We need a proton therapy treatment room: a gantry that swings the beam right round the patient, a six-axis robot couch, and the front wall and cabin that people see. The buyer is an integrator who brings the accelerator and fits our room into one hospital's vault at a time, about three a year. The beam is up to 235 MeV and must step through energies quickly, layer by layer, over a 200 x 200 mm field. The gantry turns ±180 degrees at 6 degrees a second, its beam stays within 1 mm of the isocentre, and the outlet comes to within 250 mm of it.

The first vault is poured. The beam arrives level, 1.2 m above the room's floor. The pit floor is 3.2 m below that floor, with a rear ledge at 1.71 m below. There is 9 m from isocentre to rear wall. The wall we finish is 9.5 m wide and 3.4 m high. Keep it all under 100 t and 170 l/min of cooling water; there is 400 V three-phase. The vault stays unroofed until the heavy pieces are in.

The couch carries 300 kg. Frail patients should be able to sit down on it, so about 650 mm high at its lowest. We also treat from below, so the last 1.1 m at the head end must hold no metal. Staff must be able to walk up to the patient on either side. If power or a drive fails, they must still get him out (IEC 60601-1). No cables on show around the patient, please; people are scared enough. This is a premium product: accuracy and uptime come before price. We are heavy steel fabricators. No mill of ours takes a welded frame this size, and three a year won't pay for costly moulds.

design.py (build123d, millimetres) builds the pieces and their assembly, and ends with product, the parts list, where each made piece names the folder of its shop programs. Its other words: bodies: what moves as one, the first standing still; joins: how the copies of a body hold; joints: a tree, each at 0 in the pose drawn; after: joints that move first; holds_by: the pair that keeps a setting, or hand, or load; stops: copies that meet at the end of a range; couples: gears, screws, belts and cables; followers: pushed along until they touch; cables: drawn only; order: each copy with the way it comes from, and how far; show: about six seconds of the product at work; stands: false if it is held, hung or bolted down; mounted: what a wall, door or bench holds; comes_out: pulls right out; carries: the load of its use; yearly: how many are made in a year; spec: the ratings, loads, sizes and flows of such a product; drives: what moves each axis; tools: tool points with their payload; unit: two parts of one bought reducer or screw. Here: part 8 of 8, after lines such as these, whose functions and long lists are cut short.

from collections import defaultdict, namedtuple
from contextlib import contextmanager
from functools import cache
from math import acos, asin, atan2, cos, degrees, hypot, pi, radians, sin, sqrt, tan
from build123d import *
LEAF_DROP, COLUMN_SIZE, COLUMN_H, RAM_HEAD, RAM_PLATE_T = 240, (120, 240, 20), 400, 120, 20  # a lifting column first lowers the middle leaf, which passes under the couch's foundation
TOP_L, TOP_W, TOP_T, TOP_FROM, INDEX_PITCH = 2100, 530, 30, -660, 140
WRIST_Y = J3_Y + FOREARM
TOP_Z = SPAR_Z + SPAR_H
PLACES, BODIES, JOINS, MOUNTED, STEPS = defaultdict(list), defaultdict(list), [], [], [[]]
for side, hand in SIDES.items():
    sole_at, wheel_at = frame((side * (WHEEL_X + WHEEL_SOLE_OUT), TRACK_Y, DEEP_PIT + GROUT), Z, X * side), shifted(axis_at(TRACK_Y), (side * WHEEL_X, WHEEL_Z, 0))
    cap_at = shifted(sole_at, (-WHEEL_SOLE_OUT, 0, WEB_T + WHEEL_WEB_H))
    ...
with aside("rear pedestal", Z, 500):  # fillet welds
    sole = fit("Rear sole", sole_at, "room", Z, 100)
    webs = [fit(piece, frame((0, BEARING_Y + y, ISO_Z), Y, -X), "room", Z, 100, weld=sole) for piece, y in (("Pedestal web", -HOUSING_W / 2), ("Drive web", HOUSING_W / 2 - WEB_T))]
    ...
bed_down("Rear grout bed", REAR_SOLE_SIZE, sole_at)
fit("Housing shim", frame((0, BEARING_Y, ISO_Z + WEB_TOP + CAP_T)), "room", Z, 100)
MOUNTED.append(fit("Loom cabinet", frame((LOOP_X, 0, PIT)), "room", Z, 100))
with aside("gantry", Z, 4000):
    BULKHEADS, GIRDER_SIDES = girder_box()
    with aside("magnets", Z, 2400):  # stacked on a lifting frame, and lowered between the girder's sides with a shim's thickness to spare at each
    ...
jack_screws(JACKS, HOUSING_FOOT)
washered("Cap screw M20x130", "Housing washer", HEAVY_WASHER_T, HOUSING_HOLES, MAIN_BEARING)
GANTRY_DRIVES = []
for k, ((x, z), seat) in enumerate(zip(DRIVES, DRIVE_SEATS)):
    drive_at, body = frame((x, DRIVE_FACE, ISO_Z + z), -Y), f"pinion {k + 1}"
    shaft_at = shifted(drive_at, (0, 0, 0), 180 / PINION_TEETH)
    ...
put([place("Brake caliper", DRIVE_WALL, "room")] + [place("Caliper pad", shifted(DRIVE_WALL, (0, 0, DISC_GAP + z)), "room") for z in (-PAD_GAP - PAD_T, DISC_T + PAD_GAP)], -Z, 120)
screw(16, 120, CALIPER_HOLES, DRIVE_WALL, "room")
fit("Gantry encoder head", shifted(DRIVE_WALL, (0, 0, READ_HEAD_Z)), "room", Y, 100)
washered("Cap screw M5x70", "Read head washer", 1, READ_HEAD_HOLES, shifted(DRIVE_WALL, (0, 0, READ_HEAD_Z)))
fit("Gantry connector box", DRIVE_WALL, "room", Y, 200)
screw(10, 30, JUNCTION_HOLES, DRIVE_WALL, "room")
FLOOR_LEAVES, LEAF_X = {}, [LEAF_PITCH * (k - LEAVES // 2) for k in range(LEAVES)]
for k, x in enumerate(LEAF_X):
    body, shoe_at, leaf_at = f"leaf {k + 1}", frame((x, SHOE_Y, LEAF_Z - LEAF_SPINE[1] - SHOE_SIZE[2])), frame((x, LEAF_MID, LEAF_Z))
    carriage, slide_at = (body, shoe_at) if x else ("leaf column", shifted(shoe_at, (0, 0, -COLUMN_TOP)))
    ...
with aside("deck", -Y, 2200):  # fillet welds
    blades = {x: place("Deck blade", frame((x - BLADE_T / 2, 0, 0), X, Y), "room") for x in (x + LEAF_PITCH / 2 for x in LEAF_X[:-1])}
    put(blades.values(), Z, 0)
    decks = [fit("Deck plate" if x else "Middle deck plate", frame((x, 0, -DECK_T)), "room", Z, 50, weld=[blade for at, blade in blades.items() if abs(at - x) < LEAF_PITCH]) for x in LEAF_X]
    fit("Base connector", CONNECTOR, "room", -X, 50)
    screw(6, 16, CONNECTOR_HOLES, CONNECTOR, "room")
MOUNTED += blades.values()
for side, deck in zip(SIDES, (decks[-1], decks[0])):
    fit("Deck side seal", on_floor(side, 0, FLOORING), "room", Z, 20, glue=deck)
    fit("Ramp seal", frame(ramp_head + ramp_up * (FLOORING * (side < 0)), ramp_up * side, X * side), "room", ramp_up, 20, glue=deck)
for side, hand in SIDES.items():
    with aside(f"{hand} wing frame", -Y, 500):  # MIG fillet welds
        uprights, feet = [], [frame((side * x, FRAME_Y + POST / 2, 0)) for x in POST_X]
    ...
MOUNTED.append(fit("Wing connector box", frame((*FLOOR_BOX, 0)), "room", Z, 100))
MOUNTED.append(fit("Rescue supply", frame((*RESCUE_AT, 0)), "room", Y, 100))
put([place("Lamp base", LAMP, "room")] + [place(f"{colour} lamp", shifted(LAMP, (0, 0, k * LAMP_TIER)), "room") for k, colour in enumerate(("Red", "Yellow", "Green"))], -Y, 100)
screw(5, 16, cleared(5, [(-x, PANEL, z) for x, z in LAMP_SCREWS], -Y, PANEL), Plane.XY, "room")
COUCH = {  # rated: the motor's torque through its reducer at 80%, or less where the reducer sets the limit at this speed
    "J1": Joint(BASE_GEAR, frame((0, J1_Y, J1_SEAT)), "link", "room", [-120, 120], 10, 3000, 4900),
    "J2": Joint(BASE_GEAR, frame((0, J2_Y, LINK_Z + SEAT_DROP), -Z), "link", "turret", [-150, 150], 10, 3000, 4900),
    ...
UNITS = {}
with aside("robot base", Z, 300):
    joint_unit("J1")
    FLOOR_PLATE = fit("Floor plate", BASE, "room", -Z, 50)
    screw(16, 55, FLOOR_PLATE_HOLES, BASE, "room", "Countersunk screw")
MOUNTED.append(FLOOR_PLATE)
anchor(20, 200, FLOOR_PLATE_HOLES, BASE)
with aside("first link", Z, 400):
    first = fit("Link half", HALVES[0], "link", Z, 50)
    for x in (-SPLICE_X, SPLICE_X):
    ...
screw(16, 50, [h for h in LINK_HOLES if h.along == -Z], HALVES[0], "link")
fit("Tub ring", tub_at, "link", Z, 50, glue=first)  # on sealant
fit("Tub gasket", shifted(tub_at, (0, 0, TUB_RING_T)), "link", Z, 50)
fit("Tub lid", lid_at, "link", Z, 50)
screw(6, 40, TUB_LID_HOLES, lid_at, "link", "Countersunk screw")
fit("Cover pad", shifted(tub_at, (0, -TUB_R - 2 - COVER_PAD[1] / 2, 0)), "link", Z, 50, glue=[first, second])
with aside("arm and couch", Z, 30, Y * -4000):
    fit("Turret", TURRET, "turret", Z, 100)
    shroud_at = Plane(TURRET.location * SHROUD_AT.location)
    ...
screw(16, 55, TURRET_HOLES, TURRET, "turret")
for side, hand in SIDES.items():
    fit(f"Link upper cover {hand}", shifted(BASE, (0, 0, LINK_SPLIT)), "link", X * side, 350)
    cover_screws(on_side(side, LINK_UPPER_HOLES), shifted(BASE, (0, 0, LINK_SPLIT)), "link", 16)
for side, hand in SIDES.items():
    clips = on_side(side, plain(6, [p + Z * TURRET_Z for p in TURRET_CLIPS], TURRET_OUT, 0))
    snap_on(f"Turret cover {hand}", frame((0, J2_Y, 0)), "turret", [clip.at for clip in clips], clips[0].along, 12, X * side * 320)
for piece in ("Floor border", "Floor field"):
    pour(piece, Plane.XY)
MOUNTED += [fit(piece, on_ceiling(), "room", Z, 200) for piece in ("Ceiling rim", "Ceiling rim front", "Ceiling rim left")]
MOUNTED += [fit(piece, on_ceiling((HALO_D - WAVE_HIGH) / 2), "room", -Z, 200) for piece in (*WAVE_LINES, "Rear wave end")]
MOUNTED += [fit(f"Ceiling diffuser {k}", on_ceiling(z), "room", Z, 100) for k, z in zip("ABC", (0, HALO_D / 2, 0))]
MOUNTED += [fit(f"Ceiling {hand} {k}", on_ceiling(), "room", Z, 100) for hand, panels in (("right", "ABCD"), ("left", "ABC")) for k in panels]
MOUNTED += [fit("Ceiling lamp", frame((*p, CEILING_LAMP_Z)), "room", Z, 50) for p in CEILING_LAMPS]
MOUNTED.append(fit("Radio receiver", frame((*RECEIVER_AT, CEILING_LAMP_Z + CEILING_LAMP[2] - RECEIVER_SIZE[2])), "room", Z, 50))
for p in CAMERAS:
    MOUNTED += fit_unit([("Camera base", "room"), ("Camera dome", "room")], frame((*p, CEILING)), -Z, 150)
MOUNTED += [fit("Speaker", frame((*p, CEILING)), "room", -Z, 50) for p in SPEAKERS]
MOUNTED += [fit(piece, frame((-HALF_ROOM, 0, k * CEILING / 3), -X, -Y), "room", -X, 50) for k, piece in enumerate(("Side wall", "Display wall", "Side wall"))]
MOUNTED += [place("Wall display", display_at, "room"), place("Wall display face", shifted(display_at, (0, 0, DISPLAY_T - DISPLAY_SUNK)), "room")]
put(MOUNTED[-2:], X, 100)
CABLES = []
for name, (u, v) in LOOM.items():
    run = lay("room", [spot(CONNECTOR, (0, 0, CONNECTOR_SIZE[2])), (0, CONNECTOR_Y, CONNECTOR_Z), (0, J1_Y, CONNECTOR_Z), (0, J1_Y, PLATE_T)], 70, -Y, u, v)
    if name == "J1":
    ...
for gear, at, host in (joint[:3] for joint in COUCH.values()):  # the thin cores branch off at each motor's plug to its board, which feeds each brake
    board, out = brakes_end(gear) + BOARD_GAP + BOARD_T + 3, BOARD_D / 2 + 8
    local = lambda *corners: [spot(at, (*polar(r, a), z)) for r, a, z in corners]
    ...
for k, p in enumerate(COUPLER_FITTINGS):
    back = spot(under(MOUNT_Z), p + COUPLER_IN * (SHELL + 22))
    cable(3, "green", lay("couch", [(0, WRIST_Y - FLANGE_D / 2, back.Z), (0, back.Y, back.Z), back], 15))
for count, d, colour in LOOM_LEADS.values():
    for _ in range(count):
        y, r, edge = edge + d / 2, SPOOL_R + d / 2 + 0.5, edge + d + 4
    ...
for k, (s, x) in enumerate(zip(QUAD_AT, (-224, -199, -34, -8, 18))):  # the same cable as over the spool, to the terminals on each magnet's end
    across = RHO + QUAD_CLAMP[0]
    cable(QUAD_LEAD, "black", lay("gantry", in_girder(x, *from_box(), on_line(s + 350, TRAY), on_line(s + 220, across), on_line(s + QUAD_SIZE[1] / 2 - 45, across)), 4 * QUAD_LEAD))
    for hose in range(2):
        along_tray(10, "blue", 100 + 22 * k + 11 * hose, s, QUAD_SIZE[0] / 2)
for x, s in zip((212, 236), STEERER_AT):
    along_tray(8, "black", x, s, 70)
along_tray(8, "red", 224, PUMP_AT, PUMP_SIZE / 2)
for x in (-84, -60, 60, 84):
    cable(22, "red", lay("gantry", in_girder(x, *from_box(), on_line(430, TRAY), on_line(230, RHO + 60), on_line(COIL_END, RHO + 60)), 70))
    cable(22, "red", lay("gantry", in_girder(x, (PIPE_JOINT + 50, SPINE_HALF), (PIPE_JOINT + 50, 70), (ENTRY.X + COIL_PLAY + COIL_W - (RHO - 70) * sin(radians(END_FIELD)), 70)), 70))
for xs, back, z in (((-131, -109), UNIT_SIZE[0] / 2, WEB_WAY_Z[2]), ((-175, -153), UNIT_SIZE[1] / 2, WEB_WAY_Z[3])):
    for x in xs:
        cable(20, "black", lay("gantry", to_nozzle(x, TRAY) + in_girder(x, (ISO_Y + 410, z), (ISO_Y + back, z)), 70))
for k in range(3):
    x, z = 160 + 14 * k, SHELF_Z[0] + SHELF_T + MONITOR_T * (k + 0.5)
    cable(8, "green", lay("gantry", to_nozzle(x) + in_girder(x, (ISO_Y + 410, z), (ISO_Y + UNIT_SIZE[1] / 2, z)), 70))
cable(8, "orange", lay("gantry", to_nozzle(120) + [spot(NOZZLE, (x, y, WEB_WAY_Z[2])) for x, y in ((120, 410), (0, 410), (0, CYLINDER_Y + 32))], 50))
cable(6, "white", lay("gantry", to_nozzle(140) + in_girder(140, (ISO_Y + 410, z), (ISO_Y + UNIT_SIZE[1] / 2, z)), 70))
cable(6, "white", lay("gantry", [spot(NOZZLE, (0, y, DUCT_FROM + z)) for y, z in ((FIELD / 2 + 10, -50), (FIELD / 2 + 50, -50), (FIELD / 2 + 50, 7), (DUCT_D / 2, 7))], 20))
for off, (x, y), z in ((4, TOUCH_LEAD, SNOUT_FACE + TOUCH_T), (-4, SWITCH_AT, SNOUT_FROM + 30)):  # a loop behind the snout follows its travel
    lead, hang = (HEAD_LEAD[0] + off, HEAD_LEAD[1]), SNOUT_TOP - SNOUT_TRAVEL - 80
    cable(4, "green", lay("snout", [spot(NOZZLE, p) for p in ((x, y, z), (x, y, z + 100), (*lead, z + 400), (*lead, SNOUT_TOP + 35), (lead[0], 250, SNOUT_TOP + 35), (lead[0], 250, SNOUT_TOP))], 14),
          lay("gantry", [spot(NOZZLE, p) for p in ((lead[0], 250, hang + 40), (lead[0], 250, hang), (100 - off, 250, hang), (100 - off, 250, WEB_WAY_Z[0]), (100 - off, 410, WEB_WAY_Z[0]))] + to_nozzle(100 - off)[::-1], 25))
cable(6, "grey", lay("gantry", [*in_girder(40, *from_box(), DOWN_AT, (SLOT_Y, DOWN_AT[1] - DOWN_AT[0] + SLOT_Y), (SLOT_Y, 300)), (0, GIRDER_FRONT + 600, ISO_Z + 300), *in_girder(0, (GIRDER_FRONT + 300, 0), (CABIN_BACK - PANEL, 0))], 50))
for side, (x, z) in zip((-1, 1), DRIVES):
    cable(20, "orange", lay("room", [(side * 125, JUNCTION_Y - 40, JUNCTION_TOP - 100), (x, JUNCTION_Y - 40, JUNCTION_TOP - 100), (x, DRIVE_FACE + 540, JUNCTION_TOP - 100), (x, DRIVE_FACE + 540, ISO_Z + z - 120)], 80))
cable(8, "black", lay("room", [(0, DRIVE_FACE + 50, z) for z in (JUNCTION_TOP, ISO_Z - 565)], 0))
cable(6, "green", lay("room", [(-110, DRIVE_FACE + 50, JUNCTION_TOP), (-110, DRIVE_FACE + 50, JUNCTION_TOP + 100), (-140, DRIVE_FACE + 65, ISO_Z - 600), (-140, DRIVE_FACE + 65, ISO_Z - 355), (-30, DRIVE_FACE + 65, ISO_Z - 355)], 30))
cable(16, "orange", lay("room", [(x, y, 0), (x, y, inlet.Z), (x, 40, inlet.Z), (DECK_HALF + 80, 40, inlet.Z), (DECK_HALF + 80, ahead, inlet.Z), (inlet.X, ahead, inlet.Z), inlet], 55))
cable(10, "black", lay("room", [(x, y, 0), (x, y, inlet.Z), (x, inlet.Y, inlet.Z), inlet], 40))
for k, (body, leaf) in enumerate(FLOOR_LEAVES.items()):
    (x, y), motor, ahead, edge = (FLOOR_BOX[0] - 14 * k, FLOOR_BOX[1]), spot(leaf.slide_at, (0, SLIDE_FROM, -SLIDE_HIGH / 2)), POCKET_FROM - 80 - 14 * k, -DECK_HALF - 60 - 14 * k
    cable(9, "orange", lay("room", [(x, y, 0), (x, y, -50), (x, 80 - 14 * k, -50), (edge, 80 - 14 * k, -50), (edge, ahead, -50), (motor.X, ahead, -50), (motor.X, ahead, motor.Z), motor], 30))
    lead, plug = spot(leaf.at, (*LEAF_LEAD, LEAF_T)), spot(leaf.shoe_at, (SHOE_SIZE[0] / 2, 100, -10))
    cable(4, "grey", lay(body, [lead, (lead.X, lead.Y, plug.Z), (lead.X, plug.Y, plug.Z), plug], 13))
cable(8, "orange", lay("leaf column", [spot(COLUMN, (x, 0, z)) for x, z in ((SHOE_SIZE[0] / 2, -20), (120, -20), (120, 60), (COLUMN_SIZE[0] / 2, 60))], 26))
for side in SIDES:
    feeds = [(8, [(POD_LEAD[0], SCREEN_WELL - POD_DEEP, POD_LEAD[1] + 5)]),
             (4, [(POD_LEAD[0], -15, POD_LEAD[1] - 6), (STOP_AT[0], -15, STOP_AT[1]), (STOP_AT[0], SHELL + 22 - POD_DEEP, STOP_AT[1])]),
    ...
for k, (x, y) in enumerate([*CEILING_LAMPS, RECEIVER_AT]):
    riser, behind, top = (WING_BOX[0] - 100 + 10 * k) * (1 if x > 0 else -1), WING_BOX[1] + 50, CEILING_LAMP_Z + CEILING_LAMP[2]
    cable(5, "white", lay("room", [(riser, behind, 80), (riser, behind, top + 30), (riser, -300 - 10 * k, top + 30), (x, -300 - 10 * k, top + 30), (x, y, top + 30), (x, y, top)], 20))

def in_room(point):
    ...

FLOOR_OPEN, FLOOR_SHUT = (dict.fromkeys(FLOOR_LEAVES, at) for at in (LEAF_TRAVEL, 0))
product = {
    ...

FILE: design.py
    # The two gearmotors share the gantry's torque, and their amplifiers hold the peak to what the teeth bear; the first is named for both
    "drives": [{"joint": "gantry", "by": GANTRY_DRIVES[0][2], "rated": 100000, "peak": 120000, "speed": 6, "brake": True},
               {"joint": "snout", "by": SNOUT_DRIVE, "rated": 2000, "peak": 3000, "speed": 20, "brake": True},
               *[{"joint": body, "by": leaf.drive, "rated": 600, "peak": 900, "speed": 80, "brake": True} for body, leaf in FLOOR_LEAVES.items()],
               {"joint": "leaf lift", "by": LEAF_LIFT, "rated": 4000, "peak": 4000, "speed": 10, "brake": True},
               *[{"joint": name, "by": [UNITS[name]["stator"], UNITS[name]["rotor"]], "rated": j.rated, "peak": j.peak, "speed": j.speed, "brake": True} for name, j in COUCH.items()]],
    "tools": [{"on": COUCH_TOP, "at": in_room((0, WRIST_Y + TOP_FROM + TOP_L / 2, TOP_Z + TOP_T)), "payload_kg": 300}],
    "carries": [{"on": [COUCH_TOP], "newtons": 3000}],

    # Supply rails, all from the control cabinet with its breakers and fuses, which is left out:
    #   400 V servo, 6 drives (12 A peak for J1 to J3, 6 A for J4 to J6): base connector, four cores (1.5 or 1 mm2) to each motor socket; the fourth earths that motor's housing and its link.
    #   24 V 2 A, couch, never switched by a stop: a pair in the same bundles feeds each encoder board, whose absolute sensors report over an RS-485 pair; the green cable
    #     serves the force sensor, and through it the release button and the accessory socket.
    #   24 V 8 A, couch brakes: each of the nine 20 W coils has a pair of its own, which the safety relay opens in both poles; the board only clamps the coil at 48 V, so that its current dies in some 20 ms.
    #   400 V servo, 2 drives of 45 A peak: gantry connector box, one cable to each gearmotor with its brake, resolver and limit switch; 24 V 6 A to the caliper and the read head.
    #   Magnet supplies, over the spool to the terminal box: entry dipole and crown dipole 700 A each from a supply of its own, five quadrupoles 150 A each on 2 x 35 mm2 all the way, two steering magnets 2 x 10 A each,
    #     two scanning magnets 400 A each; two hoses of 32 bore take away 300 kW with 145 l/min.
    #   48 V 5 A to the snout's cylinder with its brake and encoder, 24 V 2 A to the hub light, the touch ring and the shifter's switch, 5 kV to the ion pump, and bias and signal pairs to the three chambers, the same way.
    #   24 V 16 A to each wing's connector box: screen, charging contact, arch light, ceiling lamps, radio receiver, signal lamp, wall display, cameras and speakers.
    #   24 V 16 A to the floor's connector box: one hybrid cable to each of the five slides (3 A), for its driver, brake, encoder, end switches and safety mat; the middle one feeds the lifting column too.
    #   Stop buttons, the pendants' radio receiver, touch ring, safety mats and the limit switches are two-channel inputs of the safety relay; a lost radio link counts as a pressed stop key. It stops the beam at once; the drives ramp down under power and hold
    #     until the brakes have closed, and only then lose their torque (stop category 1, IEC 60204-1). If the mains fail, the drives' capacitors carry them through the same stop.
    #   Rescue supply, 48 V 26 Ah, which frees the patient without mains, controller or drives (IEC 60601-1, 9.2.5): one cable to the base connector, whose 24 V also keep it charged, and one to the loom cabinet.
    #     The release button's second contact is wired straight to it: while held, it opens the brakes of J1, J2 and J6 (24 V 2.5 A), which bear no weight, and the couch is pushed out by hand.
    #     Its standby inverter (400 V 5 A) then takes J3 and J5 in turn and lowers the top at creep speed, and its 48 V 5 A draw the snout back.
    #   Within 90 degrees of the top the gantry turns with the floor shut. Beyond, it turns only while the end switches report the leaves in its way drawn in; those that the nozzle leaves free shut again.
    #   The gantry creeps at 1 degree a second over the last 5 degrees of its range. The beam is released only if the shifter's switch agrees with the plan.
    #   The room's X-ray imager and alignment lasers are systems of their own and are left out
    "cables": CABLES,
    "order": STEPS[0],
    "show": [{"move": {"J1": 60, "J2": 30, "J3": -4, "J5": 4, "J6": -60}, "seconds": 1.2},
             {"move": {"J1": 20, "J2": -20, "J3": 6, "J5": -6, "J6": 0}, "seconds": 1},
             {"move": {"J1": 0, "J2": 0, "J3": 3, "J4": 3, "J5": -3, "gantry": -90, "leaf lift": LEAF_DROP}, "seconds": 1.2},
             {"move": {"snout": 150, **FLOOR_OPEN}, "seconds": 0.6},
             {"move": {"gantry": 180}, "seconds": 2},
             {"move": {"gantry": 60, "snout": 0}, "seconds": 1},
             {"move": {"gantry": 0, "J3": 0, "J4": 0, "J5": 0, **FLOOR_SHUT}, "seconds": 0.7},
             {"move": {"leaf lift": 0}, "seconds": 0.3}],
    "stands": False,
    # The building holds these at the pit's floor, the room's floor, the side wall and the ceiling
    "mounted": MOUNTED,
    "spec": {"grams": 90000000},
}
